Hobby engravers, model makers and jewellers need a cordless rotary tool that they can hold like a pen. Mains tools of this kind are heavy, and their cords drag on fine work. The user engraves, drills, sands and polishes with light pressure at a bench. Bits are changed often, so this must need no loose tools. Softer materials need lower speeds, and the user must see which speed is set.

The tool takes the common 3.0 mm and 3.175 mm (1/8 inch) shanks and charges at 5 V from an ordinary USB-C plug. It meets dust but no water. The price must suit a first-time buyer.

The maker produces small plastic-cased electrical goods and assembles them by hand. Its moulds open in a straight line, with no side slides or unscrewing cores. It can cut flat sheet to shape but cannot emboss it.

| Need | Target or limit |
|---|---|
| Yearly volume | 200,000 |
| Length without bit | 165 mm at most |
| Greatest width | 33 mm at most |
| Grip, up to 30 mm behind the front tip | 18 mm across at most |
| Mass | 100 g at most |
| Top speed, no load, nominal battery voltage | 14,000 rpm or more |
| Work at full power per charge | 25 min or more |
| Side force in use, on a bit 20 mm out | 5 N |
| Side push on the front tip, stopped | 30 N without damage |
| Hand torque when fixing a bit | 0.5 N m |
| Finger force to start or change speed | 4 N at most |
| Surface after one charge at full power | 50 °C at most |
| Factory cost | 7 euros at most |

---

### A thin grip in front of a thick motor

The grip limit sets the layout. A motor that gives useful power from one lithium cell is about 21 mm across, so it cannot sit inside an 18 mm grip. It goes behind the fingers, and a spindle runs forward through the neck. Below, x counts from the chuck's tip and heights from the spindle's axis.

The chosen motor is a 21 x 25 mm brushed type, rated 16,000 rpm at 3.7 V with 4.4 W input. Its rating covers the speed directly, so there are no gears to buy, grease or hear.

| Choice | Option | Result |
|---|---|---|
| Cell position | beside the motor | 18 + 14.3 + two 2 mm walls = 36.3 mm; over 33 mm |
| | **behind the motor** | 29.6 mm wide, 149.7 mm long |
| Cell size | 10440, about 350 mAh | 0.35 x 3.7 / 4.4 = 18 min; too short |
| | **14500, 600 mAh** | 0.6 x 3.7 / 4.4 = 30 min |
| | 18650, about 45 g | 25 g more than the 14500, so 115 g; too heavy |
| Spindle support | motor alone | 5 N x 72 mm on a 2 mm shaft = 460 MPa; too much |
| | two bearings and a coupling | fits, but adds a bearing and a coupling to the cost |
| | **one bearing, motor as rear support** | cheapest that spares the motor's shaft |
| Holding the spindle | spanner on flats | a loose tool, which the brief rules out |
| | **sprung pin in the neck** | always on the tool |

### What a side push does to the drive

The front bearing is 6 x 12 x 4 mm, centred at x = 30.4. With its housing it makes a neck 15.8 mm across. An 8 x 16 mm bearing with similar walls would make about 20 mm.

The motor's front boss is centred at x = 52.2, 21.8 mm behind the bearing. With 5 N on a bit 20 mm out, the motor's bush carries 5 x 50.4 / 21.8 = 11.6 N. That is the price of leaving out the second bearing, and it makes this a tool for light pressure. At 16,000 rpm the 2 mm shaft slides at 1.7 m/s, so a bush of the usual 3 mm or so sees 11.6 / (2 x 3) x 1.7 = 3.3 MPa m/s, where sintered bronze bears about 1.8 in steady running. The motor therefore has a 2 x 5 mm ball bearing in its front boss. Rated at about 170 N, this should last (170 / 11.6)³ = 3,100 million turns, or about 3,200 hours at 16,000 rpm. Its extra cost has to go into the costing.

A 30 N push at the tip puts 30 x 30.4 / 21.8 = 42 N on the motor's front bearing. At the spindle's cross hole, 14.4 mm in front of it, the moment is about 600 N mm. The drilled 5.8 mm section has a modulus near 6.7 mm³, so the stress is about 90 MPa before the notch is counted. Even tripled by the notch, 270 MPa stays under the 400 MPa or so at which drawn 11SMnPb30 yields.

The spindle presses onto the motor's knurled shaft with 0.04 mm of interference over about 5 mm. The shaft bottoms in its hole, which fixes the distance from bearing to motor without a gauge. A shoulder on the spindle passes the bit's thrust to the inner ring, and the shells hold the outer ring both ways.

### A chuck that lets go

A slit brass collet sits between two cones, one in the nut and one in the spindle's mouth. Its 3.2 mm bore accepts both shanks. Closing to 3.0 mm takes about 130 degrees of nut on an M8 x 0.75 thread. Both cones slope 30 degrees a side, too steep to wedge, so the jaws spring open when the nut is slackened.

### Locking the spindle with one finger

The lock pin stands 0.55 mm clear of the spindle at rest and travels 2.6 mm, so it enters 2.05 mm deep. The spring gives 3.5 N at rest and 7.5 N pressed.

The pin wedges in the hole like a tommy bar. At 0.5 N m the shell holds it about 9 mm from the axis with 500 / 9 = 56 N. The weakest section is the 1.9 mm clip groove, which lies 3 mm from the axis when pressed: (500 - 56 x 3) / 0.67 mm³ = 496 MPa. The pin is therefore hardened. How hard is still to be set, from a sum that counts the groove's notch and frequent bit changes. Its head runs in a raised collar, which shares the side load with a sleeve round the shank.

### Two shells that do the clamping

A one-piece tube would need a core wider in the middle than at the tail, and it could not come out. Two shells parted on the axis let everything be laid in, and every opening can lie along the mould's pull or at the parting.

The shells grip bearing and motor 0.04 mm tight a side. Six 2 x 8 mm thread-forming screws draw them together: a pair before the motor, one behind it and one in the tail. In front of the bearing there is no room for screws, so a threaded nose ring closes the shells there. Its thread is only about 0.3 mm deep and strips off a plain core.

The cell lies 4 mm below the axis, with the board above it. Foam between them is squeezed from 1.5 to 1.05 mm and pushes the board up against ledges in the upper shell.

### A key under a flat film

A flat film keeps dust from the switch. Beneath it a 1.175 mm thick tongue of the upper shell reaches over the switch. The film is soft polyurethane, with a stiffness of about 50 MPa against PET's 4,000. As drawn, the switch takes 1.6 N, the film about 0.02 N and the tongue about 0.4 N, 2.0 N in all. With a switch 0.5 N stiffer and 0.1 mm lower, the tongue bends 0.4 mm instead of 0.3 mm; switch, tongue and film then take 2.1 + 0.5 + 0.1 = 2.7 N. A PET film would take about 1.3 N as drawn and bring the worst case to an estimated 5.5 N, over the limit of 4 N. An embossed key would cure that too, but the shop cannot emboss. Three lamps are to show the speed through a light guide. They aren't in the model yet, nor are the USB-C socket, charger, cell protection and speed control.

### Pieces and how they are made

At 200,000 a year, moulds pay for themselves and bar work suits automatic lathes.

| Piece | Material | Process and what it asks |
|---|---|---|
| Shells | ABS | moulded; 2 mm walls, drafted ribs, no side holes |
| Nose ring | acetal | moulded; shallow thread, ribs along the pull |
| Light guide | clear red PC | moulded; short pegs along the pull |
| Nut, collet | brass C360 | turned, tumbled; collet slit with a 0.5 mm saw |
| Spindle | 11SMnPb30 steel | turned, drilled, plated, ground; relief at the journal |
| Lock pin | 23MnB4 steel | headed, grooved, hardened, plated; solid plain head |
| Lock spring | spring steel | coiled; 0.45 mm wire |
| Film | soft polyurethane | die-cut; one thickness |
| Label | PET | die-cut; one thickness |
| Pads | foam | die-cut; one thickness |
| Board | FR4 | etched, assembled by machine; 1 mm thick |

Motor, bearing, cell, switch, lock clip and screws are bought.

### Filling the upper shell on its crown

1. Put spring and pin into the upper shell, push on the clip, and add the light guide.
2. Build board, switch, pads and cell as one group, and spindle, bearing, motor and pads as another. Solder the leads between them.
3. Lay both groups in, close the lower shell and drive the screws.
4. Screw on the nose ring, then fit collet and nut.
5. Stick on film and label.

### Against the brief

| Target | Verdict |
|---|---|
| 200,000 a year | not shown: moulding, bar turning and die-cutting suit it, but mould cavities, cycle times and assembly hands must be worked out |
| Length, width | met: 149.7 and 29.6 mm |
| Grip | met: 16.1 mm over the nose ring's ribs |
| Mass | met: 90 g |
| Top speed | to be tested: motor rated 16,000 rpm, less bearing drag |
| Work per charge | to be tested: 30 min before losses |
| 3.0 and 3.175 mm shanks, no loose tools | met: the 3.2 mm bore closes to 3.0 mm, and the lock is built in |
| USB-C charging; lower speeds, shown | room is provided, but the circuit has yet to be designed; to be tested with the finished board |
| 5 N on the bit | to be tested: the motor's ball bearing should last about 3,200 hours by the sum, but its wear is still to be tested |
| 30 N on the tip | to be tested: spindle is safe, but 42 N may dent the races of the motor's ball bearing, whose maker must show a higher static rating |
| 0.5 N m | not shown: the pin awaits its notch sum and hardness, and the edge of the soft cross hole is highly loaded, so its pressure must be worked out; then to be tested |
| Key force | met by the sum: 2.0 N as drawn, 2.7 N at the loose end of tolerances |
| Dust | to be tested: the film covers the switch, but the vents, the socket opening and a 0.1 mm gap round each of the light guide's pegs are open; if dust gets in, they need mesh or seals |
| 50 °C | to be worked out from the motor's losses, then tested |
| Factory cost | not costed, which must be done before release; served by the missing gears and coupling, brass chuck and simple moulds, but raised by the motor's ball bearing |

The soft film will scratch sooner than PET. Heat is the other doubt: there is no fan, and air reaches the six vents through a gap of about 0.3 mm at the motor's end. If the surface comes out over 50 °C, that gap must grow or the full power drop. The lock's sleeve and well floor are only 0.9 mm thick, the tail's wall above the socket is about 1 mm over a narrow strip, and the thick joints at the front and rear screw bosses may leave sink marks. The sleeve's stress at 56 N and the filling of the moulds must be worked out before steel is cut.

design.py (build123d, millimetres) builds the pieces and their assembly, and ends with product, the parts list, where each made piece names the folder of its shop programs. Its other words: bodies: what moves as one, the first standing still; joins: how the copies of a body hold; joints: a tree, each at 0 in the pose drawn; flexible: thin and springy; stops: copies that meet at the end of a range; followers: pushed along until they touch; springs: their two ends; cables: drawn only; order: each copy with the way it comes from, and how far; show: about six seconds of the product at work; stands: false if it is held, hung or bolted down; comes_out: pulls right out; limbs: a latch, tab or flap that bends as part of its piece; yearly: how many are made in a year; spec: the ratings, loads, sizes and flows of such a product; lead: screwed in along its way.

FILE: design.py
"""Pen-style cordless rotary tool. X runs from the tip of the chuck to the tail; heights count from the spindle's axis."""
from functools import cache
from math import degrees, radians, tan

from build123d import *


# Housing
LENGTH, SHOULDER_X, NECK_R, BARREL_R, TAIL_R, TAIL_FILLET = 150, 27, 7.9, 13.25, 30, 4.5
NECK = [(32, NECK_R), (36, 8.2), (41, 9.1), (46, 10.6), (51, 12.5), (54.5, BARREL_R)]  # x, radius
HANDLE = [  # x, half width, height, depth, fullness (0.55 is an ellipse)
    (91.4, 13.3, 13.3, 13.3, 0.56),
    (99, 13.8, 13.3, 13.7, 0.64),
    (108, 14.5, 13.3, 14.1, 0.66),
    (118, 14.8, 13.2, 14.2, 0.67),
    (129, 14.3, 12.8, 13.9, 0.7),
    (140, 13.1, 12.2, 13.3, 0.78),
    (LENGTH + 1, 11.5, 11.3, 12.3, 0.83),
]
AXIS_Z = max(row[3] for row in HANDLE)
GROOVES = [(28.8, NECK_R), (31, NECK_R), (55.5, BARREL_R), (HANDLE[0][0], BARREL_R)]  # x, radius
GROOVE_W, GROOVE_DEPTH = 1, 0.35
WALL, RIB, DRAFT, TAIL_DRAFT, PLAY = 2, 1.1, 0.6, 1.5, 0.1
GRIP = 0.04  # a side: the screws draw the shells' seats this tight on bearing and motor
LIP, LIP_FROM, LIP_TO = 0.9, 35, 139  # step along the rims
SIDE_X, SIDE_L, SIDE_Y, SIDE_Z, SIDE_DEPTH = 74.5, 26.5, 11.2, 6.5, 0.3
FINGER_PAD, FINGER_PAD_H = [(38.5, 7), (43, 4.7), (49, 4.7), (49, 11.2), (44, 8.9)], 0.25
VENT_X, VENT_PITCH_X, VENT_PITCH_Y, VENT_D = 46.2, 3.2, 2.6, 1.8
PANEL_X, PANEL_Z, DISH_L, DISH_W = 120.4, 9.7, 47, 20.2
FILM_L, FILM_W, FILM_T, FILM_CORNER = 44, 16, 0.125, 1.5
LABEL_X, LABEL_L, LABEL_W, LABEL_T, LABEL_CORNER = 73.5, 30, 12, 0.2, 2
KEY_X, LAMP_X, LAMP_PITCH, LAMP_D = 106.5, 137.5, 6.1, 1.8
KEY_WINDOW = 11  # over it the film is free of adhesive, and bends with under 0.1 N; PET would take about 1.3 N
KEY_L, KEY_W, KEY_SLOT = 16, 6, 1  # a tongue of the shell backs the film and presses the switch
PEG_D, LIGHT_BAR = 1.6, (15, 2.6, 1)  # light guide
SCREW_PAIRS = [(47, 6.3, 6.6), (84, 6.7, 9.4), (143.5, 7.9, 7.8)]  # x, y, pilot's depth: before and behind the motor, and in the tail
SCREWS = [(x, side * y) for x, y, _ in SCREW_PAIRS for side in (-1, 1)]
SCREW_SEAT, SCREW_HOLE, SINK_D, SINK_BOSS_D = 2, 2.3, 4.2, 6.4  # for 2 x 8 thread-forming screws
BOSS_D, PILOT_D = 4.2, 1.7  # at the mouth

# Nose ring
RING_X, RING_D, RING_RIB_D, RING_PLAIN, RING_HOLE, RING_RIBS = 20, 15.4, 16.1, 2.8, 9.2, 56
NOSE_X, NOSE_R, NOSE_BORE = 21.6, 6.1, 9.2
NOSE_PITCH, NOSE_THREAD_X, NOSE_CREST = 1.5, 21.85, 6.55  # its flanks draw the shells together as the ring is tightened
RING_THREAD_H = 0.3  # shallow, so that the ring strips off a plain core and needs no unscrewing one

# Chuck
THREAD_D, THREAD_PITCH = 8, 0.75
NUT_L, NUT_D, NUT_TIP_D, NUT_HOLE, NUT_CONE_L, NUT_COLLAR_X, NUT_COLLAR_D = 14, 10, 6.2, 4.2, 4.6, 10.3, 9.3
KNURL_TEETH, KNURL_ROWS, KNURL_DEPTH, NUT_CHAMFER = 30, 7, 0.2, 0.2
NUT_SEAT_X, NUT_CORE_D, NUT_THREAD_X = 0.5, 7.25, 4.3
NOSE_ANGLE, SEAT_ANGLE = 30, 30  # too steep to wedge, even dry, so the jaws spring open
COLLET_L, COLLET_HEAD_D, COLLET_D, SLIT_W, SLIT_L = 17, 6, 4.3, 0.5, 13.5
COLLET_BORE = 3.2  # for 3.0 and 3.175 (1/8 inch) shanks
COLLET_X, COLLET_SEAT_X = NUT_SEAT_X, 7.5

# Drive
SPINDLE_X, THREAD_END_X, CHAMFER, THREAD_CHAMFER = 6.4, 21.2, 0.3, 0.5
SPINDLE_END_X, SPINDLE_SHOULDER_D, SPINDLE_D, JOURNAL_D = 50.8, 7, 5.8, 6.003  # the journal is ground to k5
STEM_X, STEM_D, STEM_ANGLE = 42.5, 4.5, 30  # behind the lock the spindle is slimmer, to pass the screw bosses
RELIEF_D, RELIEF_W = 5.7, 1  # at the journal's shoulder
COLLET_HOLE, COLLET_HOLE_L, CROSS_HOLE, CROSS_SINK_D = 4.4, 11.8, 2.6, 3.3
BEARING_X, BEARING_BORE, BEARING_D, BEARING_W = 28.4, 6, 12, 4  # MR126 ball bearing
BEARING_LIP = 1.5  # takes the thrust
MOTOR_X, MOTOR_L, MOTOR_D, MOTOR_FLATS, MOTOR_BOSS_D = 53, 25, 21, 18, 6.2  # 140-size can
SHAFT_L, SHAFT_KNURL_D, TAG_Y, TAG_Z, TAG_L = 8.1, 2.04, 2.5, 5.5, 3
SHAFT_TAIL = 2.5  # stands out of the rear boss, for the anvil of the press
SHAFT_HOLE, SHAFT_HOLE_L = 2, SPINDLE_END_X - MOTOR_X + SHAFT_L  # the shaft is pressed home on its flat floor
MOTOR_RIBS, MOTOR_PAD, PAD_CORNER = (58, 73), (10, 6, 3), 1  # the ribs grip the can, the pads damp its noise
MOTOR_END_HOLE, AIRWAY = 15, (5, 10.5)  # openings in the motor's ribs, through to the vents

# Spindle lock
LOCK_X, HEAD_D, HEAD_TOP, COLLAR_D, COLLAR_Z, COLLAR_DRAFT = 37.8, 6, 13.3, 8.4, 11.2, 3
PIN_D, PIN_TIP, LOCK_STROKE, HEAD_RIM, PIN_EDGE = 2.5, 3.45, 2.6, 0.7, 0.2
GUIDE_D, GUIDE_Z, GUIDE_TOP = 4.5, 6.1, 9.4  # a sleeve inside the spring guides the pin and stops its head
WELL_D, WELL_Z = HEAD_D + 2 * PLAY, 7  # pressed, the head runs in the collar's well, which takes the nut's torque
HEAD_Z = GUIDE_TOP + LOCK_STROKE
CLIP_GROOVE_D, CLIP_GROOVE_W, CLIP_D, CLIP_T, CLIP_GAP = 1.9, 0.55, 4.5, 0.5, 1.64  # DIN 6799 1.9
SPRING_D, SPRING_WIRE, SPRING_FREE, SPRING_COILS = 5.6, 0.45, 7.3, 2  # 3.5 N at rest, 7.5 N pressed
SPRING_FITTED = HEAD_Z - WELL_Z

# Cell and board
CELL_X, CELL_Z, CELL_L, CELL_D = 113.5, -4, 49.6, 14.3  # 14500 cell
CELL_BAY, CELL_STOP_L, CELL_STOP_PITCH = 50.6, 5.5, 3.4
CELL_RIBS, CELL_PAD_XS, CELL_PAD = (100, 113, 128), (KEY_X, 122), (10, 6, 1.5)
BOARD_Z, BOARD_T, BOARD_W, TONGUE_W, BOARD_END_X = 4.2, 1, 18, 11, 148.4
BOARD_FROM, BOARD_TO, BOARD_LEDGE = SCREW_PAIRS[1][0] + BOSS_D / 2 + 0.2, SCREW_PAIRS[2][0] - BOSS_D / 2 - 0.3, 1.2
BOARD_TOP = BOARD_Z + BOARD_T
SWITCH_W, SWITCH_BODY, SWITCH_H, KEY_TRAVEL = 6, 2.4, 3.1, 0.2  # 6 x 6 x 3.1 tactile switch
KEY_GAP = 0.1  # between tongue and plunger: the switch's tolerance in height
SOCKET_X, SOCKET_W, SOCKET_H = 146.25, 9.3, 3.8  # opening for a USB-C socket 3.26 high, which clears the sill by 0.5 for the scatter of board and solder
SOCKET_LEGS = 1.2  # its soldered legs stand this high over the board, close to the tail's wall
PLUG_FLAT_X = 149.7  # a flat on the tail lets a USB-C plug go fully home
MOTOR_LEADS = [(88, -4.5), (88, 4.5)]  # plus, minus
CELL_LEADS = [(88, 0), (140, 0)]  # plus, minus

UP = (Align.CENTER, Align.CENTER, Align.MIN)
UPPER, LOWER = 2, 3  # the column of HANDLE that gives a shell its height


def cone_length(large, small, angle):
    return (large - small) / 2 / tan(radians(angle))


def turned(outline, arc=360):
    """An outline of (x, radius), revolved about X."""
    with BuildPart() as part:
        with BuildSketch():
            Polygon(*outline, align=None)
        revolve(axis=Axis.X, revolution_arc=arc)
    return part.part


def sleeve(x0, x1, outer, inner=0, arc=360):
    return turned([(x0, inner), (x1, inner), (x1, outer), (x0, outer)], arc)


@cache
def front(inset=0):
    """Half of the nose, neck and barrel, solid, less a skin of inset."""
    neck = [(x, r - inset) for x, r in NECK]
    step_x, end_x = SHOULDER_X + inset, HANDLE[0][0]
    with BuildPart() as part:
        with BuildSketch():
            with BuildLine():
                Polyline(neck[-1], (end_x, BARREL_R - inset), (end_x, 0), (NOSE_X, 0), (NOSE_X, NOSE_R - inset),
                         (step_x, NOSE_R - inset), (step_x, NECK_R - inset), neck[0])
                Spline(neck, tangents=[(1, 0), (1, 0)])
            make_face()
        revolve(axis=Axis.X, revolution_arc=180)
    return part.part


@cache
def form(shell, inset=0):
    """Half of the whole housing, solid, with its rim on XY, less a skin of inset."""
    with BuildPart() as part:
        for row in HANDLE:
            width, height, fullness = row[1] - inset, row[shell] - inset, row[4]
            with BuildSketch(Plane.YZ.offset(row[0])):
                with BuildLine():
                    Bezier((width, 0), (width, fullness * height), (fullness * width, height), (0, height))
                    mirror(about=Plane.YZ)
                    Line((-width, 0), (width, 0))
                make_face()
        loft()
        with BuildSketch():
            SlotCenterToCenter(2 * (LENGTH - TAIL_R), 2 * (TAIL_R - inset))
        extrude(amount=2 * AXIS_Z, taper=TAIL_DRAFT, mode=Mode.INTERSECT)
        tail = part.faces().sort_by(Axis.X)[-1]
        fillet(tail.edges().sort_by(Axis.Z)[1:], TAIL_FILLET - inset)
        add(front(inset))
        if shell == UPPER:
            with BuildSketch(Plane.XY.offset(PANEL_Z - inset)), Locations((PANEL_X, 0)):
                grow = inset * tan(radians(22.5))
                RectangleRounded(DISH_L + 2 * grow, DISH_W + 2 * grow, 2 + grow)
            extrude(amount=4, taper=-45, mode=Mode.SUBTRACT)
    return part.part


def nose_thread(half_turn, play=0):
    """Half a turn of the right-hand thread on the nose, from +Y over the top."""
    x, root, crest = NOSE_THREAD_X + half_turn * NOSE_PITCH / 2, NOSE_R - 0.1, NOSE_CREST + play / 5
    with BuildPart() as part:
        with BuildSketch():
            Polygon((x - 0.55 - play, root), (x + 0.55 + play, root), (x + 0.15 + play, crest), (x - 0.15 - play, crest), align=None)
        path = Edge.make_helix(NOSE_PITCH, NOSE_PITCH / 2, NOSE_R).moved(Location(Plane.YZ.offset(x)))
        sweep(path=path, is_frenet=True)
    return part.part


def rib(x, z=0, width=32):
    """A drafted cross rib whose free edge is at z."""
    with BuildPart() as part:
        with BuildSketch(Plane.XY.offset(z)), Locations((x, 0)):
            Rectangle(RIB, width)
        extrude(amount=AXIS_Z - z, taper=-DRAFT)
    return part.part


def screw_bosses(diameter):
    """Each boss is tied to the side wall by a rib; those in the narrow neck join it fully."""
    with BuildPart() as part:
        with BuildSketch():
            for x, y in SCREWS:
                with Locations((x, y)):
                    Circle(diameter / 2)
                    Rectangle(diameter - RIB if x < MOTOR_X else RIB, diameter + WALL, align=(Align.CENTER, Align.MIN if y > 0 else Align.MAX))
        extrude(amount=AXIS_Z, taper=-DRAFT)
    return part.part


def can(x, length, play=0):
    """The motor's can, with its two flats."""
    with BuildPart() as part:
        with BuildSketch(Plane.YZ.offset(x)):
            Circle(MOTOR_D / 2 + play)
            Rectangle(2 * MOTOR_D, MOTOR_FLATS + 2 * play, mode=Mode.INTERSECT)
        extrude(amount=length)
    return part.part


def rim_step(shell, play=0):
    """The inner part of the rim, which the lower shell raises and the upper one gives up."""
    with BuildSketch() as strip:
        add(form(shell, WALL - LIP - play).faces().sort_by(Axis.Z)[0])
        add(form(shell, WALL + play).faces().sort_by(Axis.Z)[0], mode=Mode.SUBTRACT)
        with Locations(((LIP_FROM + LIP_TO) / 2, 0)):
            Rectangle(LIP_TO - LIP_FROM + 2 * play, 40, mode=Mode.INTERSECT)
    return strip.sketch


def side_panels():
    x0, x1, floor = SIDE_X - SIDE_L / 2, SIDE_X + SIDE_L / 2, BARREL_R - SIDE_DEPTH
    with BuildPart() as part:
        with BuildSketch(Plane.XY.offset(SIDE_Z)) as plan, GridLocations(0, 2 * SIDE_Y + 6, 1, 2), Locations((SIDE_X, 0)):
            RectangleRounded(SIDE_L + 0.2, 6, 1.2)
        extrude(plan.sketch, amount=-SIDE_Z - 1)
        extrude(plan.sketch, amount=2.5, taper=-26)
        add(turned([(x0 - 1, BARREL_R + SIDE_DEPTH), (x0 + 1, floor), (x1 - 1, floor), (x1 + 1, BARREL_R + SIDE_DEPTH)]), mode=Mode.INTERSECT)
    return part.part


def half_shell(shell, fittings):
    """What both shells have: wall, grooves, side panels, nose thread, bearing seat and motor cradle."""
    lip_end = BEARING_X + BEARING_W + BEARING_LIP
    with BuildPart() as inside:
        add([rib(x) for x in MOTOR_RIBS])
        add(can(MOTOR_X, MOTOR_L, -GRIP), mode=Mode.SUBTRACT)
        with BuildSketch(Plane.YZ):
            Trapezoid(*AIRWAY, 90 - DRAFT, align=(Align.CENTER, Align.MIN))
        extrude(amount=LENGTH, mode=Mode.SUBTRACT)
        add([rib(MOTOR_X - RIB / 2 - 4 * PLAY), rib(MOTOR_X + MOTOR_L + RIB / 2 + 4 * PLAY)])
        add(sleeve(0, LENGTH, MOTOR_END_HOLE / 2), mode=Mode.SUBTRACT)
        add(sleeve(SHOULDER_X, lip_end, NECK_R, arc=180))
        add(fittings)
    with BuildPart() as part:
        add(form(shell))
        add(form(shell, WALL).cut(inside.part), mode=Mode.SUBTRACT)
        add(sleeve(NOSE_X, lip_end, NOSE_BORE / 2), mode=Mode.SUBTRACT)
        add(sleeve(BEARING_X - 1.5 * PLAY, BEARING_X + BEARING_W, BEARING_D / 2 - GRIP), mode=Mode.SUBTRACT)
        for x, r in GROOVES:
            half = GROOVE_W / 2
            add(turned([(x - half - 0.2, r + GROOVE_DEPTH), (x - half + 0.2, r - GROOVE_DEPTH),
                        (x + half - 0.2, r - GROOVE_DEPTH), (x + half + 0.2, r + GROOVE_DEPTH)]), mode=Mode.SUBTRACT)
        add(side_panels(), mode=Mode.SUBTRACT)
        add([nose_thread(half_turn) for half_turn in ((2, 4) if shell == UPPER else (1, 3, 5))])
        split(bisect_by=Plane((PLUG_FLAT_X, 0, 0), z_dir=(1, 0, tan(radians(DRAFT)))), keep=Keep.BOTTOM)
    return part.part


def socket_opening():
    """It is open to the upper shell's rim."""
    with BuildPart() as part:
        with BuildSketch(Plane.YZ.offset(LENGTH - WALL - 0.5)):
            Trapezoid(SOCKET_W + 0.2, BOARD_Z + 2 * PLAY, 88.5, align=(Align.CENTER, Align.MIN))
        extrude(amount=WALL + 2)
    return part.part


def label_patch(play=0):
    with BuildPart() as part:
        with BuildSketch(), Locations((LABEL_X, 0)):
            RectangleRounded(LABEL_L + 2 * play, LABEL_W + 2 * play, LABEL_CORNER + play)
        extrude(amount=2 * BARREL_R)
        add(sleeve(0, LENGTH, BARREL_R + play, BARREL_R - LABEL_T), mode=Mode.INTERSECT)
    return part.part


def lock_well():
    """The room for the lock's head and spring round the guide sleeve, and the pin's hole; both have a lead-in."""
    hole_r, mouth_z = PIN_D / 2 + PLAY, COLLAR_Z - CHAMFER
    floor_r, mouth_r = (WELL_D / 2 + (z - GUIDE_TOP) * tan(radians(DRAFT)) for z in (WELL_Z, mouth_z))
    with BuildPart() as part:
        with BuildSketch(Plane.XZ):
            Polygon((0, 0), (hole_r, 0), (hole_r, GUIDE_TOP - PIN_EDGE), (hole_r + PIN_EDGE, GUIDE_TOP), (GUIDE_D / 2, GUIDE_TOP),
                    (GUIDE_D / 2, WELL_Z), (floor_r, WELL_Z), (mouth_r, mouth_z), (mouth_r + CHAMFER, COLLAR_Z), (0, COLLAR_Z), align=None)
        revolve(axis=Axis.Z)
    return part.part


@cache
def make_upper_shell():
    with BuildPart() as fittings:
        add([rib(x) for x in CELL_RIBS])
        with BuildSketch(Plane.YZ):  # room for the board, and ledges that bear on its edges
            Trapezoid(BOARD_W + 4 * PLAY, BOARD_TOP, 90 - DRAFT, align=(Align.CENTER, Align.MIN))
            Trapezoid(BOARD_W - 2 * BOARD_LEDGE + 2 * PLAY, AXIS_Z, 90 - DRAFT, align=(Align.CENTER, Align.MIN))
        extrude(amount=LENGTH, mode=Mode.SUBTRACT)
        add(screw_bosses(BOSS_D))
    with BuildPart() as finger_pads:
        with BuildSketch() as plan:
            Polygon(*FINGER_PAD, align=None)
            fillet(plan.vertices(), 1.2)
            mirror(about=Plane.XZ)
        extrude(amount=BARREL_R)
        add(front(-FINGER_PAD_H), mode=Mode.INTERSECT)
        add(front(WALL / 2), mode=Mode.SUBTRACT)
    with BuildPart() as part:
        add(half_shell(UPPER, fittings.part))
        add(finger_pads.part)
        extrude(rim_step(UPPER, PLAY), amount=LIP + PLAY, dir=(0, 0, 1), mode=Mode.SUBTRACT)
        with BuildSketch(Plane.XY.offset(GUIDE_Z)), Locations((LOCK_X, 0)):  # the lock's collar
            Circle(COLLAR_D / 2)
        extrude(amount=COLLAR_Z - GUIDE_Z, taper=COLLAR_DRAFT)
        fillet(part.edges().filter_by_position(Axis.Z, COLLAR_Z - 0.01, COLLAR_Z + 0.01).sort_by(Axis.X)[0], CHAMFER)
        with Locations((LOCK_X, 0)):
            Cylinder(CLIP_D / 2 + CHAMFER, GUIDE_Z, align=UP, mode=Mode.SUBTRACT)
            add(lock_well(), mode=Mode.SUBTRACT)
        with Locations((VENT_X, 0)), GridLocations(VENT_PITCH_X, VENT_PITCH_Y, 2, 3):
            Hole(VENT_D / 2)
        add(label_patch(2 * PLAY), mode=Mode.SUBTRACT)
        with BuildSketch(Plane.XY.offset(PANEL_Z)), Locations((PANEL_X, 0)):
            RectangleRounded(FILM_L + 4 * PLAY, FILM_W + 4 * PLAY, FILM_CORNER + 2 * PLAY)
        extrude(amount=-FILM_T, mode=Mode.SUBTRACT)
        with BuildSketch(Plane.XY.offset(PANEL_Z)), Locations((KEY_X, 0)):
            Circle(KEY_WINDOW / 2)
            Rectangle(KEY_L, KEY_W + 2 * KEY_SLOT, align=(Align.MIN, Align.CENTER))
        extrude(amount=-WALL, mode=Mode.SUBTRACT)
        with BuildSketch(Plane.XY.offset(PANEL_Z - FILM_T)), Locations((KEY_X, 0)):  # the key's tongue
            Circle(KEY_W / 2)
            Rectangle(KEY_L, KEY_W, align=(Align.MIN, Align.CENTER))
        extrude(amount=BOARD_TOP + SWITCH_H + KEY_GAP - (PANEL_Z - FILM_T))
        with Locations((LAMP_X, 0)), GridLocations(0, LAMP_PITCH, 1, 3):
            Hole(LAMP_D / 2)
        for x, y, depth in SCREW_PAIRS:
            with BuildSketch(), Locations((x, -y), (x, y)):
                Circle(PILOT_D / 2)
            extrude(amount=depth, taper=DRAFT, mode=Mode.SUBTRACT)
        with BuildSketch(), Locations((BOARD_END_X - 2, 0)):  # room for the board's tongue and the socket's legs
            RectangleRounded(4.5, TONGUE_W + 4 * PLAY, 1.2)
        extrude(amount=BOARD_TOP + SOCKET_LEGS + 2 * PLAY, taper=DRAFT, mode=Mode.SUBTRACT)
        add(socket_opening(), mode=Mode.SUBTRACT)
    return part.part


def screw_sinks(grow=0):
    with BuildPart() as part:
        with BuildSketch(Plane.XY.offset(SCREW_SEAT - grow)), Locations(SCREWS):
            Circle(SINK_D / 2 + grow)
        extrude(amount=AXIS_Z, taper=-DRAFT)
    return part.part

@cache
def make_lower_shell():
    """Built like the upper shell, crown up; it is turned over in the product."""
    with BuildPart() as cradle:
        add([rib(x) for x in CELL_RIBS])
        add([rib(x, PLAY - BOARD_Z, BOARD_W) for x in CELL_RIBS])  # posts that back the board under a hard push
        with BuildSketch(Plane.YZ), Locations((0, -CELL_Z - 2 * PLAY)):
            Circle(CELL_D / 2 + 2 * PLAY)
            Trapezoid(CELL_D + 6 * PLAY, 10, 90 - DRAFT, align=(Align.CENTER, Align.MAX))
        extrude(amount=LENGTH, mode=Mode.SUBTRACT)
    with BuildPart() as fittings:
        add(cradle.part)
        with BuildSketch(Plane.XY.offset(2.5 - CELL_Z)), Locations((CELL_X, 0)):  # the cell's end stops stand edge on
            with GridLocations(CELL_BAY + CELL_STOP_L, CELL_STOP_PITCH, 2, 2):
                Rectangle(CELL_STOP_L, RIB)
        extrude(amount=AXIS_Z, taper=-DRAFT)
        add(screw_bosses(SINK_BOSS_D))
        with BuildSketch(), Locations(SCREWS[-2:]):  # the rear bosses join the tail fully
            Rectangle(SINK_BOSS_D, SINK_BOSS_D - 2, align=(Align.MIN, Align.CENTER))
        extrude(amount=AXIS_Z, taper=-DRAFT)
    with BuildPart() as part:
        add(half_shell(LOWER, fittings.part))
        add(cradle.part.split(Plane.XY, Keep.BOTTOM))
        extrude(rim_step(LOWER), amount=LIP, dir=(0, 0, -1))
        with Locations((LENGTH - WALL / 2 - PLAY, 0)):  # sill under the socket
            Box(WALL - 6 * PLAY, SOCKET_W - PLAY, BOARD_Z - SOCKET_H, align=(Align.CENTER, Align.CENTER, Align.MAX))
        add(screw_sinks(), mode=Mode.SUBTRACT)
        with Locations(SCREWS):
            Hole(SCREW_HOLE / 2)
    return part.part


def ring_bore():
    """The room in the nose ring. Its thread runs half a turn past the shells', so that it tightens on the shoulder."""
    length, floor, r = SHOULDER_X - RING_X, NOSE_X - RING_X - 3 * PLAY, NOSE_CREST - RING_THREAD_H
    with BuildPart() as part:
        add(turned([(0, 0), (length, 0), (length, r + 0.04), (floor, r - 0.02), (floor, RING_HOLE / 2), (0, RING_HOLE / 2)]))
        for half_turn in range(8):
            with Locations(Location((-RING_X, 0, 0), (180 * half_turn, 0, 0))):
                add(nose_thread(half_turn, PLAY))
    return part.part

@cache
def make_nose_ring():
    length = SHOULDER_X - RING_X
    with BuildPart() as part:
        add(turned([(0, 0), (length, 0), (length, RING_D / 2 + 0.05), (0, RING_D / 2 - 0.05)]))
        fillet(part.edges().filter_by(GeomType.CIRCLE).sort_by(Axis.X)[0], 0.6)
        for x, r in ((RING_PLAIN, RING_RIB_D / 2 - 0.05), (length, RING_RIB_D / 2)):
            with BuildSketch(Plane.YZ.offset(x)):
                Polygon(*[Vector(r - depth, 0).rotate(Axis.Z, (k + share) * 360 / RING_RIBS)
                          for k in range(RING_RIBS) for share, depth in ((0, 0), (0.5, 0), (0.75, 0.2))], align=None)
        loft(ruled=True)
        add(ring_bore(), mode=Mode.SUBTRACT)
    return part.part


def make_chuck_nut():
    seat_end = NUT_SEAT_X + cone_length(NUT_CORE_D, NUT_HOLE, NOSE_ANGLE)
    collar = NUT_COLLAR_X + cone_length(NUT_D, NUT_COLLAR_D, 45)
    with BuildPart() as part:
        with BuildSketch() as section:
            Polygon((0, NUT_HOLE / 2), (NUT_SEAT_X, NUT_HOLE / 2), (seat_end, NUT_CORE_D / 2), (NUT_THREAD_X, NUT_CORE_D / 2),
                    (NUT_THREAD_X, THREAD_D / 2), (NUT_L, THREAD_D / 2), (NUT_L, NUT_COLLAR_D / 2), (collar, NUT_COLLAR_D / 2),
                    (NUT_COLLAR_X, NUT_D / 2), (NUT_CONE_L, NUT_D / 2), (0, NUT_TIP_D / 2), align=None)
            chamfer(section.vertices().group_by(Axis.X)[-1].sort_by(Axis.Y)[-1], NUT_CHAMFER)
        revolve(axis=Axis.X)
        step = (NUT_COLLAR_X - NUT_CONE_L) / (KNURL_ROWS + 1)
        with BuildPart(mode=Mode.PRIVATE) as diamond:
            with BuildSketch(Plane.XY.offset(NUT_D / 2)):
                Polygon((0.85 * step, 0), (0, 0.42), (-0.85 * step, 0), (0, -0.42), align=None)
            loft([diamond.pending_faces[0], Vertex(0, 0, NUT_D / 2 - KNURL_DEPTH)])
        with Locations([Location((NUT_CONE_L + (row + 1) * step, 0, 0), (360 * (k + row / 2) / KNURL_TEETH, 0, 0))
                        for row in range(KNURL_ROWS) for k in range(KNURL_TEETH)]):
            add(diamond.part, mode=Mode.SUBTRACT)
    return part.part


def make_collet():
    seat = COLLET_SEAT_X - COLLET_X
    with BuildPart() as part:
        with BuildSketch():
            Polygon((0, COLLET_BORE / 2), (COLLET_L, COLLET_BORE / 2), (COLLET_L, COLLET_D / 2), (seat, COLLET_D / 2),
                    (seat - cone_length(COLLET_HEAD_D, COLLET_D, SEAT_ANGLE), COLLET_HEAD_D / 2),
                    (cone_length(COLLET_HEAD_D, NUT_HOLE, NOSE_ANGLE), COLLET_HEAD_D / 2), (0, NUT_HOLE / 2), align=None)
        revolve(axis=Axis.X)
        for turn in (0, 90):
            Box(2 * SLIT_L, 2 * COLLET_HEAD_D, SLIT_W, rotation=(turn, 0, 0), mode=Mode.SUBTRACT)
    return part.part


def make_spindle():
    length, thread, journal = SPINDLE_END_X - SPINDLE_X, THREAD_END_X - SPINDLE_X, BEARING_X - SPINDLE_X
    seat, stem = COLLET_SEAT_X - SPINDLE_X, STEM_X - SPINDLE_X
    mouth_r = COLLET_D / 2 + seat * tan(radians(SEAT_ANGLE))
    with BuildPart() as part:
        with BuildSketch():
            Polygon((0, 0), (length, 0), (length, STEM_D / 2 - CHAMFER), (length - CHAMFER, STEM_D / 2),
                    (stem, STEM_D / 2), (stem - cone_length(SPINDLE_D, STEM_D, STEM_ANGLE), SPINDLE_D / 2),
                    (journal + BEARING_W + CHAMFER, SPINDLE_D / 2), (journal + BEARING_W, JOURNAL_D / 2),
                    (journal + RELIEF_W, JOURNAL_D / 2), (journal + RELIEF_W, RELIEF_D / 2), (journal, RELIEF_D / 2),
                    (journal, SPINDLE_SHOULDER_D / 2), (thread + cone_length(THREAD_D, SPINDLE_SHOULDER_D, 45), SPINDLE_SHOULDER_D / 2), (thread, THREAD_D / 2),
                    (THREAD_CHAMFER, THREAD_D / 2), (0, THREAD_D / 2 - THREAD_CHAMFER), align=None)
            Polygon((0, 0), (COLLET_HOLE_L + cone_length(COLLET_HOLE, 0, 59), 0), (COLLET_HOLE_L, COLLET_HOLE / 2),
                    (cone_length(2 * mouth_r, COLLET_HOLE, SEAT_ANGLE), COLLET_HOLE / 2), (0, mouth_r), align=None, mode=Mode.SUBTRACT)
            Polygon((length - SHAFT_HOLE_L, 0), (length, 0), (length, SHAFT_HOLE / 2 + 0.2),
                    (length - 0.35, SHAFT_HOLE / 2), (length - SHAFT_HOLE_L, SHAFT_HOLE / 2), align=None, mode=Mode.SUBTRACT)
        revolve(axis=Axis.X)
        with Locations([Location((LOCK_X - SPINDLE_X, 0, 0), (turn, 0, 0)) for turn in (0, 180)]), Locations((0, 0, SPINDLE_D / 2)):
            CounterSinkHole(CROSS_HOLE / 2, CROSS_SINK_D / 2, SPINDLE_D, 90)
    return part.part


def lock_pin_outline():
    """(radius, height) from the tip to the rim of the dome."""
    r, head_r, under = PIN_D / 2, HEAD_D / 2, HEAD_Z - PIN_TIP
    return [(0, 0), (r - PIN_EDGE, 0), (r, PIN_EDGE), (r, under - PIN_EDGE), (r + PIN_EDGE, under),
            (head_r - PIN_EDGE, under), (head_r, under + PIN_EDGE), (head_r, under + HEAD_RIM)]


def make_lock_pin():
    outline, top = lock_pin_outline(), (0, HEAD_TOP - PIN_TIP)
    with BuildPart() as part:
        with BuildSketch(Plane.XZ):
            with BuildLine():
                Polyline(top, *outline)
                TangentArc(top, outline[-1], tangent=(1, 0))
            make_face()
            with Locations((CLIP_GROOVE_D / 2, GUIDE_Z - CLIP_T - PIN_TIP)):
                Rectangle(1, CLIP_GROOVE_W, align=Align.MIN, mode=Mode.SUBTRACT)
        revolve(axis=Axis.Z)
    return part.part


def tube(outer, inner, length):
    with BuildPart() as part:
        Cylinder(outer / 2, length, align=UP)
        Hole(inner / 2)
    return part.part


def make_lock_spring():
    return tube(SPRING_D, SPRING_D - 2 * SPRING_WIRE, SPRING_FITTED)


def make_panel_film():
    with BuildPart() as part:
        with BuildSketch():
            RectangleRounded(FILM_L, FILM_W, FILM_CORNER)
            with Locations((LAMP_X - PANEL_X, 0)), GridLocations(0, LAMP_PITCH, 1, 3):
                Circle(LAMP_D / 2, mode=Mode.SUBTRACT)
        extrude(amount=FILM_T)
    return part.part


def make_light_guide():
    """Three pegs on a bar carry the lamps' light up to the film; two feet keep it up, between shell and board. Z0 is the bar's top."""
    with BuildPart() as part:
        with BuildSketch():
            SlotOverall(*LIGHT_BAR[:2], rotation=90)
        extrude(amount=-LIGHT_BAR[2])
        with BuildSketch(), GridLocations(0, LAMP_PITCH, 1, 3):
            Circle(PEG_D / 2)
        extrude(amount=WALL - FILM_T)
        with BuildSketch(), GridLocations(0, LAMP_PITCH, 1, 2):
            Circle(PEG_D / 2)
        extrude(amount=BOARD_TOP + 2 * PLAY - (PANEL_Z - WALL))
    return part.part


def make_label():
    with BuildPart() as part, Locations((-LABEL_X, 0, LABEL_T - BARREL_R)):
        add(label_patch())
    return part.part


def pad(length, width, thickness):
    with BuildPart() as part:
        with BuildSketch():
            RectangleRounded(length, width, PAD_CORNER)
        extrude(amount=thickness)
    return part.part


def make_motor_pad():
    return pad(*MOTOR_PAD)


def make_cell_pad():
    return pad(*CELL_PAD)


def make_board():
    """Its origin lies under the chuck's tip, so that its parts share the housing's x."""
    with BuildPart() as part:
        with BuildSketch() as outline:
            with Locations((BOARD_FROM, 0)):
                Rectangle(BOARD_TO - BOARD_FROM, BOARD_W, align=(Align.MIN, Align.CENTER))
                Rectangle(BOARD_END_X - BOARD_FROM, TONGUE_W, align=(Align.MIN, Align.CENTER))
            fillet(outline.vertices(), 1)
        extrude(amount=BOARD_T)
    return part.part


# Bought parts
def make_motor():
    with BuildPart() as part:
        add(can(0, MOTOR_L))
        add([sleeve(-1.6, 0, MOTOR_BOSS_D / 2), sleeve(MOTOR_L, MOTOR_L + 2, 4)])
        with Locations([(MOTOR_L + TAG_L / 2, y, TAG_Z) for y in (-TAG_Y, TAG_Y)]):
            Box(TAG_L, 1.6, 0.3)
        add(sleeve(-2, MOTOR_L + SHAFT_TAIL, SHAFT_HOLE / 2 + 0.03), mode=Mode.SUBTRACT)
    return part.part


def make_motor_shaft():
    with BuildPart() as part:
        add(sleeve(0.5 - SHAFT_L, MOTOR_L + SHAFT_TAIL, SHAFT_HOLE / 2))
        add(turned([(-SHAFT_L, 0), (-SHAFT_L, 0.75), (0.5 - SHAFT_L, SHAFT_KNURL_D / 2), (-2.4, SHAFT_KNURL_D / 2), (-2.4, 0)]))
    return part.part


def make_cell():
    with BuildPart() as part:
        add(sleeve(-CELL_L / 2, CELL_L / 2, CELL_D / 2))
        fillet(part.edges().filter_by(GeomType.CIRCLE), 0.5)
        with Locations((0, 0, -1.5)), GridLocations(CELL_L + 0.2, 0, 2, 1):
            Box(0.2, 3, 4.5, align=UP)
    return part.part


def make_switch():
    with BuildPart() as part:
        Box(SWITCH_W, SWITCH_W, SWITCH_BODY, align=UP)
        with Locations((0, 0, SWITCH_BODY)):
            Hole(1.8, 1 + KEY_TRAVEL)
    return part.part


def make_plunger():
    with BuildPart() as part, Locations((0, 0, SWITCH_BODY - 1)):
        Cylinder(1.75, SWITCH_H - SWITCH_BODY + 1, align=UP)
    return part.part


def make_clip():
    with BuildPart() as part:
        add(tube(CLIP_D, CLIP_GROOVE_D, CLIP_T))
        Box(CLIP_D, CLIP_GAP, CLIP_T, align=(Align.MAX, Align.CENTER, Align.MIN), mode=Mode.SUBTRACT)
    return part.part


def make_screw():
    with BuildPart() as part:
        with BuildSketch(Plane.XZ):
            Polygon((0, -8), (0.2, -8), (1, -6.4), (1, 0), (1.9, 0), (1.9, 0.95), (1.3, 1.65), (0, 1.65), align=None)
        revolve(axis=Axis.Z)
        with Locations((0, 0, 1.65)):
            for turn in (0, 90):
                Box(2, 0.45, 2, rotation=(0, 0, turn), mode=Mode.SUBTRACT)
    return part.part


def at(x, y=0, z=0):
    return [x, y, AXIS_Z + z]


if __name__ == "__main__":
    ALONG, OVER = (0, 90, 0), (180, 0, 0)
    motor_pad, cell_pad, screw = make_motor_pad(), make_cell_pad(), make_screw()
    assembly = Compound(children=[
        Location(at(0), OVER) * make_lower_shell(),  # Lower shell-1
        Location(at(0)) * make_upper_shell(),  # Upper shell-1
        Location(at(RING_X)) * make_nose_ring(),  # Nose ring-1
        Location(at(0)) * make_chuck_nut(),  # Chuck nut-1
        Location(at(COLLET_X)) * make_collet(),  # Collet-1
        Location(at(SPINDLE_X)) * make_spindle(),  # Spindle-1
        Location(at(BEARING_X), ALONG) * tube(7.7, BEARING_BORE, BEARING_W),  # Bearing inner ring-1
        Location(at(BEARING_X), ALONG) * tube(BEARING_D, 8.1, BEARING_W),  # Bearing outer ring-1
        Location(at(MOTOR_X)) * make_motor(),  # Motor-1
        Location(at(MOTOR_X)) * make_motor_shaft(),  # Motor shaft-1
        *[Location(at(MOTOR_X + MOTOR_L / 2), (turn, 0, 0)) * Pos(Z=MOTOR_FLATS / 2) * motor_pad for turn in (0, 180)],  # Motor pad
        Location(at(LOCK_X, 0, PIN_TIP)) * make_lock_pin(),  # Lock pin-1
        Location(at(LOCK_X, 0, WELL_Z)) * make_lock_spring(),  # Lock spring-1
        Location(at(LOCK_X, 0, GUIDE_Z - CLIP_T)) * make_clip(),  # Lock clip-1
        Location(at(CELL_X, 0, CELL_Z)) * make_cell(),  # Cell-1
        *[Location(at(x, 0, BOARD_Z - CELL_PAD[2])) * cell_pad for x in CELL_PAD_XS],  # Cell pad
        Location(at(0, 0, BOARD_Z)) * make_board(),  # Board-1
        Location(at(KEY_X, 0, BOARD_TOP)) * make_switch(),  # Switch-1
        Location(at(KEY_X, 0, BOARD_TOP)) * make_plunger(),  # Switch plunger-1
        Location(at(LAMP_X, 0, PANEL_Z - WALL)) * make_light_guide(),  # Light guide-1
        Location(at(PANEL_X, 0, PANEL_Z - FILM_T)) * make_panel_film(),  # Panel film-1
        Location(at(LABEL_X, 0, BARREL_R - LABEL_T)) * make_label(),  # Label-1
        *[Location(at(x, y, -SCREW_SEAT), OVER) * screw for x, y in SCREWS],  # Screw
    ])

MOTOR = "DC motor 140 size 21 x 25, 3.7 V 4.4 W input, 16000 rpm, knurled 2 mm through shaft, 2 x 5 ball bearing in front boss"
BEARING = "ball bearing MR126ZZ, 6 x 12 x 4"
SWITCH = "tactile switch 6 x 6 x 3.1 +-0.1, 1.6 +-0.5 N"
RED, FILM = "#c8342c plastic", "#2b2a29 plastic"
X, Z, BACK, DOWN = [1, 0, 0], [0, 0, 1], [-1, 0, 0], [0, 0, -1]
NUT_OFF = -360 * (NUT_L - SPINDLE_X) / THREAD_PITCH
# Tight, the nut has bent the four jaws onto a 3 mm shank. The collet also slides 0.1 into its seat, so the true turn is about 130 degrees
NUT_TIGHT = round(360 * cone_length(COLLET_BORE, 3, NOSE_ANGLE) / THREAD_PITCH)
KEY_BEND = round(degrees((KEY_GAP + KEY_TRAVEL) / KEY_L), 2)
JAWS = {f"jaw {k + 1}": sides for k, sides in enumerate(((1, 1), (-1, 1), (-1, -1), (1, -1)))}
JAW_ROOT = (COLLET_D + COLLET_BORE) / 4 / 2**0.5

product = {
    "name": "Cordless rotary tool",
    "yearly": 200000,
    "pieces": {
        "Lower shell": {"folder": "lower_shell", "material": "ABS", "finish": RED},
        "Upper shell": {"folder": "upper_shell", "material": "ABS", "finish": RED},
        "Nose ring": {"folder": "nose_ring", "material": "acetal (POM)", "finish": "#33322f plastic"},
        "Chuck nut": {"folder": "chuck_nut", "material": "brass C360", "finish": "brass", "threads": [
            {"male": False, "d": THREAD_D, "pitch": THREAD_PITCH, "from": [NUT_L, 0, 0], "to": [NUT_THREAD_X, 0, 0]}]},
        "Collet": {"folder": "collet", "material": "brass C360", "finish": "brass", "flexible": True},
        "Spindle": {"folder": "spindle", "material": "free-cutting steel 11SMnPb30", "finish": "nickel", "threads": [
            {"male": True, "d": THREAD_D, "pitch": THREAD_PITCH, "from": [0, 0, 0], "to": [THREAD_END_X - SPINDLE_X, 0, 0]}]},
        "Lock pin": {"folder": "lock_pin", "material": "bolt steel 23MnB4", "finish": "nickel"},
        "Lock spring": {"folder": "lock_spring", "material": "spring steel", "finish": "steel"},
        "Motor pad": {"folder": "motor_pad", "material": "foam", "finish": "black foam"},
        "Cell pad": {"folder": "cell_pad", "material": "foam", "finish": "black foam"},
        "Board": {"folder": "board", "material": "FR4", "finish": "green plastic"},
        "Light guide": {"folder": "light_guide", "material": "PC", "finish": "#ff4030 translucent plastic"},
        "Panel film": {"folder": "panel_film", "material": "polyurethane (TPU)", "finish": FILM, "flexible": True},
        "Label": {"folder": "label", "material": "PET", "finish": FILM, "flexible": True},
        "Bearing inner ring": {"bought": BEARING, "material": "steel", "finish": "steel", "grams": 0.5},
        "Bearing outer ring": {"bought": BEARING, "material": "steel", "finish": "steel", "grams": 1.2},
        "Motor": {"bought": MOTOR, "material": "steel", "finish": "zinc steel", "grams": 18},
        "Motor shaft": {"bought": MOTOR, "material": "steel", "finish": "steel", "grams": 1},
        "Cell": {"bought": "lithium-ion cell 14500 with solder tabs, 3.7 V 600 mAh", "finish": "blue plastic", "grams": 20},
        "Switch": {"bought": SWITCH, "finish": "black plastic", "grams": 0.2},
        "Switch plunger": {"bought": SWITCH, "finish": "black plastic", "grams": 0.05},
        "Lock clip": {"bought": "DIN6799 1.9"},
        "Screw": {"bought": "TAPPING 2x8"},
    },
    "bodies": {
        "housing": ["Lower shell-1"],
        "spindle": ["Spindle-1", "Bearing inner ring-1", "Motor shaft-1", "Collet-1"],  # the collet is clamped by the nut, and comes out once that is off
        "nut": ["Chuck nut-1"],
        "lock": ["Lock pin-1", "Lock clip-1"],
        "key": ["Switch plunger-1"],
    },
    "joins": [  # the motor and the bearing's outer ring are shut in between the shells, which grip them
        ["Bearing inner ring-1", "Spindle-1", "press"],
        ["Motor shaft-1", "Spindle-1", "press"],
        ["Lock clip-1", "Lock pin-1", "snap"],
        ["Switch-1", "Board-1", "solder"],
        *[[f"Motor pad-{k}", "Motor-1", "glue"] for k in (1, 2)],
        *[[f"Cell pad-{k}", other, "glue"] for k in (1, 2) for other in ("Board-1", "Cell-1")],
        ["Panel film-1", "Upper shell-1", "glue"],
        ["Label-1", "Upper shell-1", "glue"],
    ],
    "joints": [
        {"name": "spindle", "type": "hinge", "on": "housing", "moves": "spindle", "at": at(BEARING_X + BEARING_W / 2), "axis": BACK},
        {"name": "nut", "type": "screw", "on": "spindle", "moves": "nut", "at": at(NUT_COLLAR_X), "axis": X,
         "pitch": THREAD_PITCH, "range": [NUT_OFF, NUT_TIGHT], "comes_out": True},
        {"name": "lock", "type": "slide", "on": "housing", "moves": "lock", "at": at(LOCK_X, 0, GUIDE_Z), "axis": DOWN, "range": [0, LOCK_STROKE]},
        {"name": "key", "type": "slide", "on": "housing", "moves": "key", "at": at(KEY_X, 0, BOARD_TOP + SWITCH_BODY), "axis": DOWN, "range": [0, KEY_TRAVEL]},
    ],
    "stops": [
        {"joint": "lock", "at": 0, "between": ["Lock clip-1", "Upper shell-1"]},
        {"joint": "lock", "at": LOCK_STROKE, "between": ["Lock pin-1", "Upper shell-1"]},
    ],

    "limbs": [
        *[{"name": jaw, "of": "Collet-1", "box": [[-1, min(0, 4 * y), min(0, 4 * z)], [SLIT_L - PLAY, max(0, 4 * y), max(0, 4 * z)]],
           "at": at(COLLET_X + SLIT_L, y * JAW_ROOT, z * JAW_ROOT), "axis": [0, -z, y], "range": [0, 0.5]} for jaw, (y, z) in JAWS.items()],
        {"name": "tongue", "of": "Upper shell-1", "at": at(KEY_X + KEY_L, 0, PANEL_Z - FILM_T), "axis": [0, -1, 0], "range": [0, KEY_BEND],
         "box": [[KEY_X - (KEY_W + KEY_SLOT) / 2, -(KEY_W + KEY_SLOT) / 2, PANEL_Z - WALL], [KEY_X + KEY_L - PLAY, (KEY_W + KEY_SLOT) / 2, PANEL_Z]]},
    ],
    "followers": [*[{"joint": jaw, "between": ["Collet-1", "Chuck nut-1"], "toward": -1} for jaw in JAWS],
                  {"joint": "key", "between": ["Switch plunger-1", "tongue"], "toward": -1}],
    "springs": [{"copy": "Lock spring-1", "from": ["housing", at(LOCK_X, 0, WELL_Z)], "to": ["lock", at(LOCK_X, 0, HEAD_Z)]}],
    "cables": [
        *[{"d": 1.1, "finish": colour, "through": [["housing", at(MOTOR_X + MOTOR_L + TAG_L, tag_y, TAG_Z), X],
                                                   ["housing", at(x - 2, y * 0.9, BOARD_TOP + 2), X], ["housing", at(x, y, BOARD_TOP), DOWN]]}
          for colour, tag_y, (x, y) in zip(("red plastic", "black plastic"), (-TAG_Y, TAG_Y), MOTOR_LEADS)],
        *[{"d": 1.1, "finish": colour, "through": [["housing", at(CELL_X + way * (CELL_L / 2 + 0.75), 0, CELL_Z + 2), Z],
                                                   ["housing", at(x + way, y, 1), Z], ["housing", at(x, y, BOARD_Z), Z]]}
          for colour, way, (x, y) in zip(("red plastic", "black plastic"), (-1, 1), CELL_LEADS)],
    ],
    "order": [  # the upper shell lies on its crown while it is filled
        {"put": ["Upper shell-1"]},
        {"put": ["Lock spring-1"], "from": Z, "travel": 10},
        {"put": ["Lock pin-1"], "from": Z, "travel": 15},
        {"put": ["Lock clip-1"], "path": [[5, 0, 0], [0, 0, -15]]},
        {"put": ["Light guide-1"], "from": DOWN, "travel": 15},
        {"group": "control", "steps": [
            {"put": ["Board-1"]},
            {"put": ["Switch-1", "Switch plunger-1"], "from": Z, "travel": 5},
            {"put": ["Cell pad-1", "Cell pad-2"], "from": DOWN, "travel": 5},
            {"put": ["Cell-1"], "from": DOWN, "travel": 10}]},
        {"group": "drive", "steps": [
            {"put": ["Spindle-1"]},
            {"put": ["Bearing inner ring-1", "Bearing outer ring-1"], "from": X, "travel": 25},
            {"put": ["Motor-1", "Motor shaft-1"], "from": X, "travel": 10},
            {"put": ["Motor pad-1"], "from": Z, "travel": 5},
            {"put": ["Motor pad-2"], "from": DOWN, "travel": 5}]},
        {"put": ["@control", "@drive"], "from": DOWN, "travel": 25},  # their leads are soldered first, on the bench
        {"put": ["Lower shell-1"], "from": DOWN, "travel": 25},
        {"put": [f"Screw-{k + 1}" for k in range(len(SCREWS))], "from": DOWN, "travel": 25},
        {"put": ["Nose ring-1"], "path": [[-6, 0, 0], [-18, 0, 0]], "lead": NOSE_PITCH, "at": at(RING_X)},
        {"put": ["Collet-1"], "from": BACK, "travel": 15},
        {"put": ["Chuck nut-1"], "from": BACK, "travel": 18},
        {"put": ["Panel film-1", "Label-1"], "from": Z, "travel": 10},
    ],
    "show": [
        {"move": {"lock": LOCK_STROKE}, "seconds": 0.4},
        {"move": {"nut": -1800}, "seconds": 1},
        {"move": {"nut": NUT_TIGHT}, "seconds": 1},
        {"move": {"lock": 0}, "seconds": 0.4},
        {"move": {"tongue": KEY_BEND}, "seconds": 0.2},
        {"move": {"tongue": 0}, "light": True, "seconds": 0.3},
        {"move": {"spindle": 3600}, "seconds": 3, "steady": True},
    ],
    "stands": False,

    "spec": {
        "size": [PLUG_FLAT_X, 29.5, None], "grams": 90, "volts": 3.7, "watts": 4.4, "run_hours": 0.5,
        "loads": [{"joint": "lock", "newtons": 50},
                  {"on": "Lock pin-1", "newtons": 80, "way": [0, 1, 0], "at": at(LOCK_X, 0, PIN_TIP)},  # at 0.5 N m the pin wedges in the spindle like a tommy bar, and its guide takes 50 to 80 N
                  {"on": "Chuck nut-1", "newtons": 30, "way": Z, "at": at(0)}],
    },
}
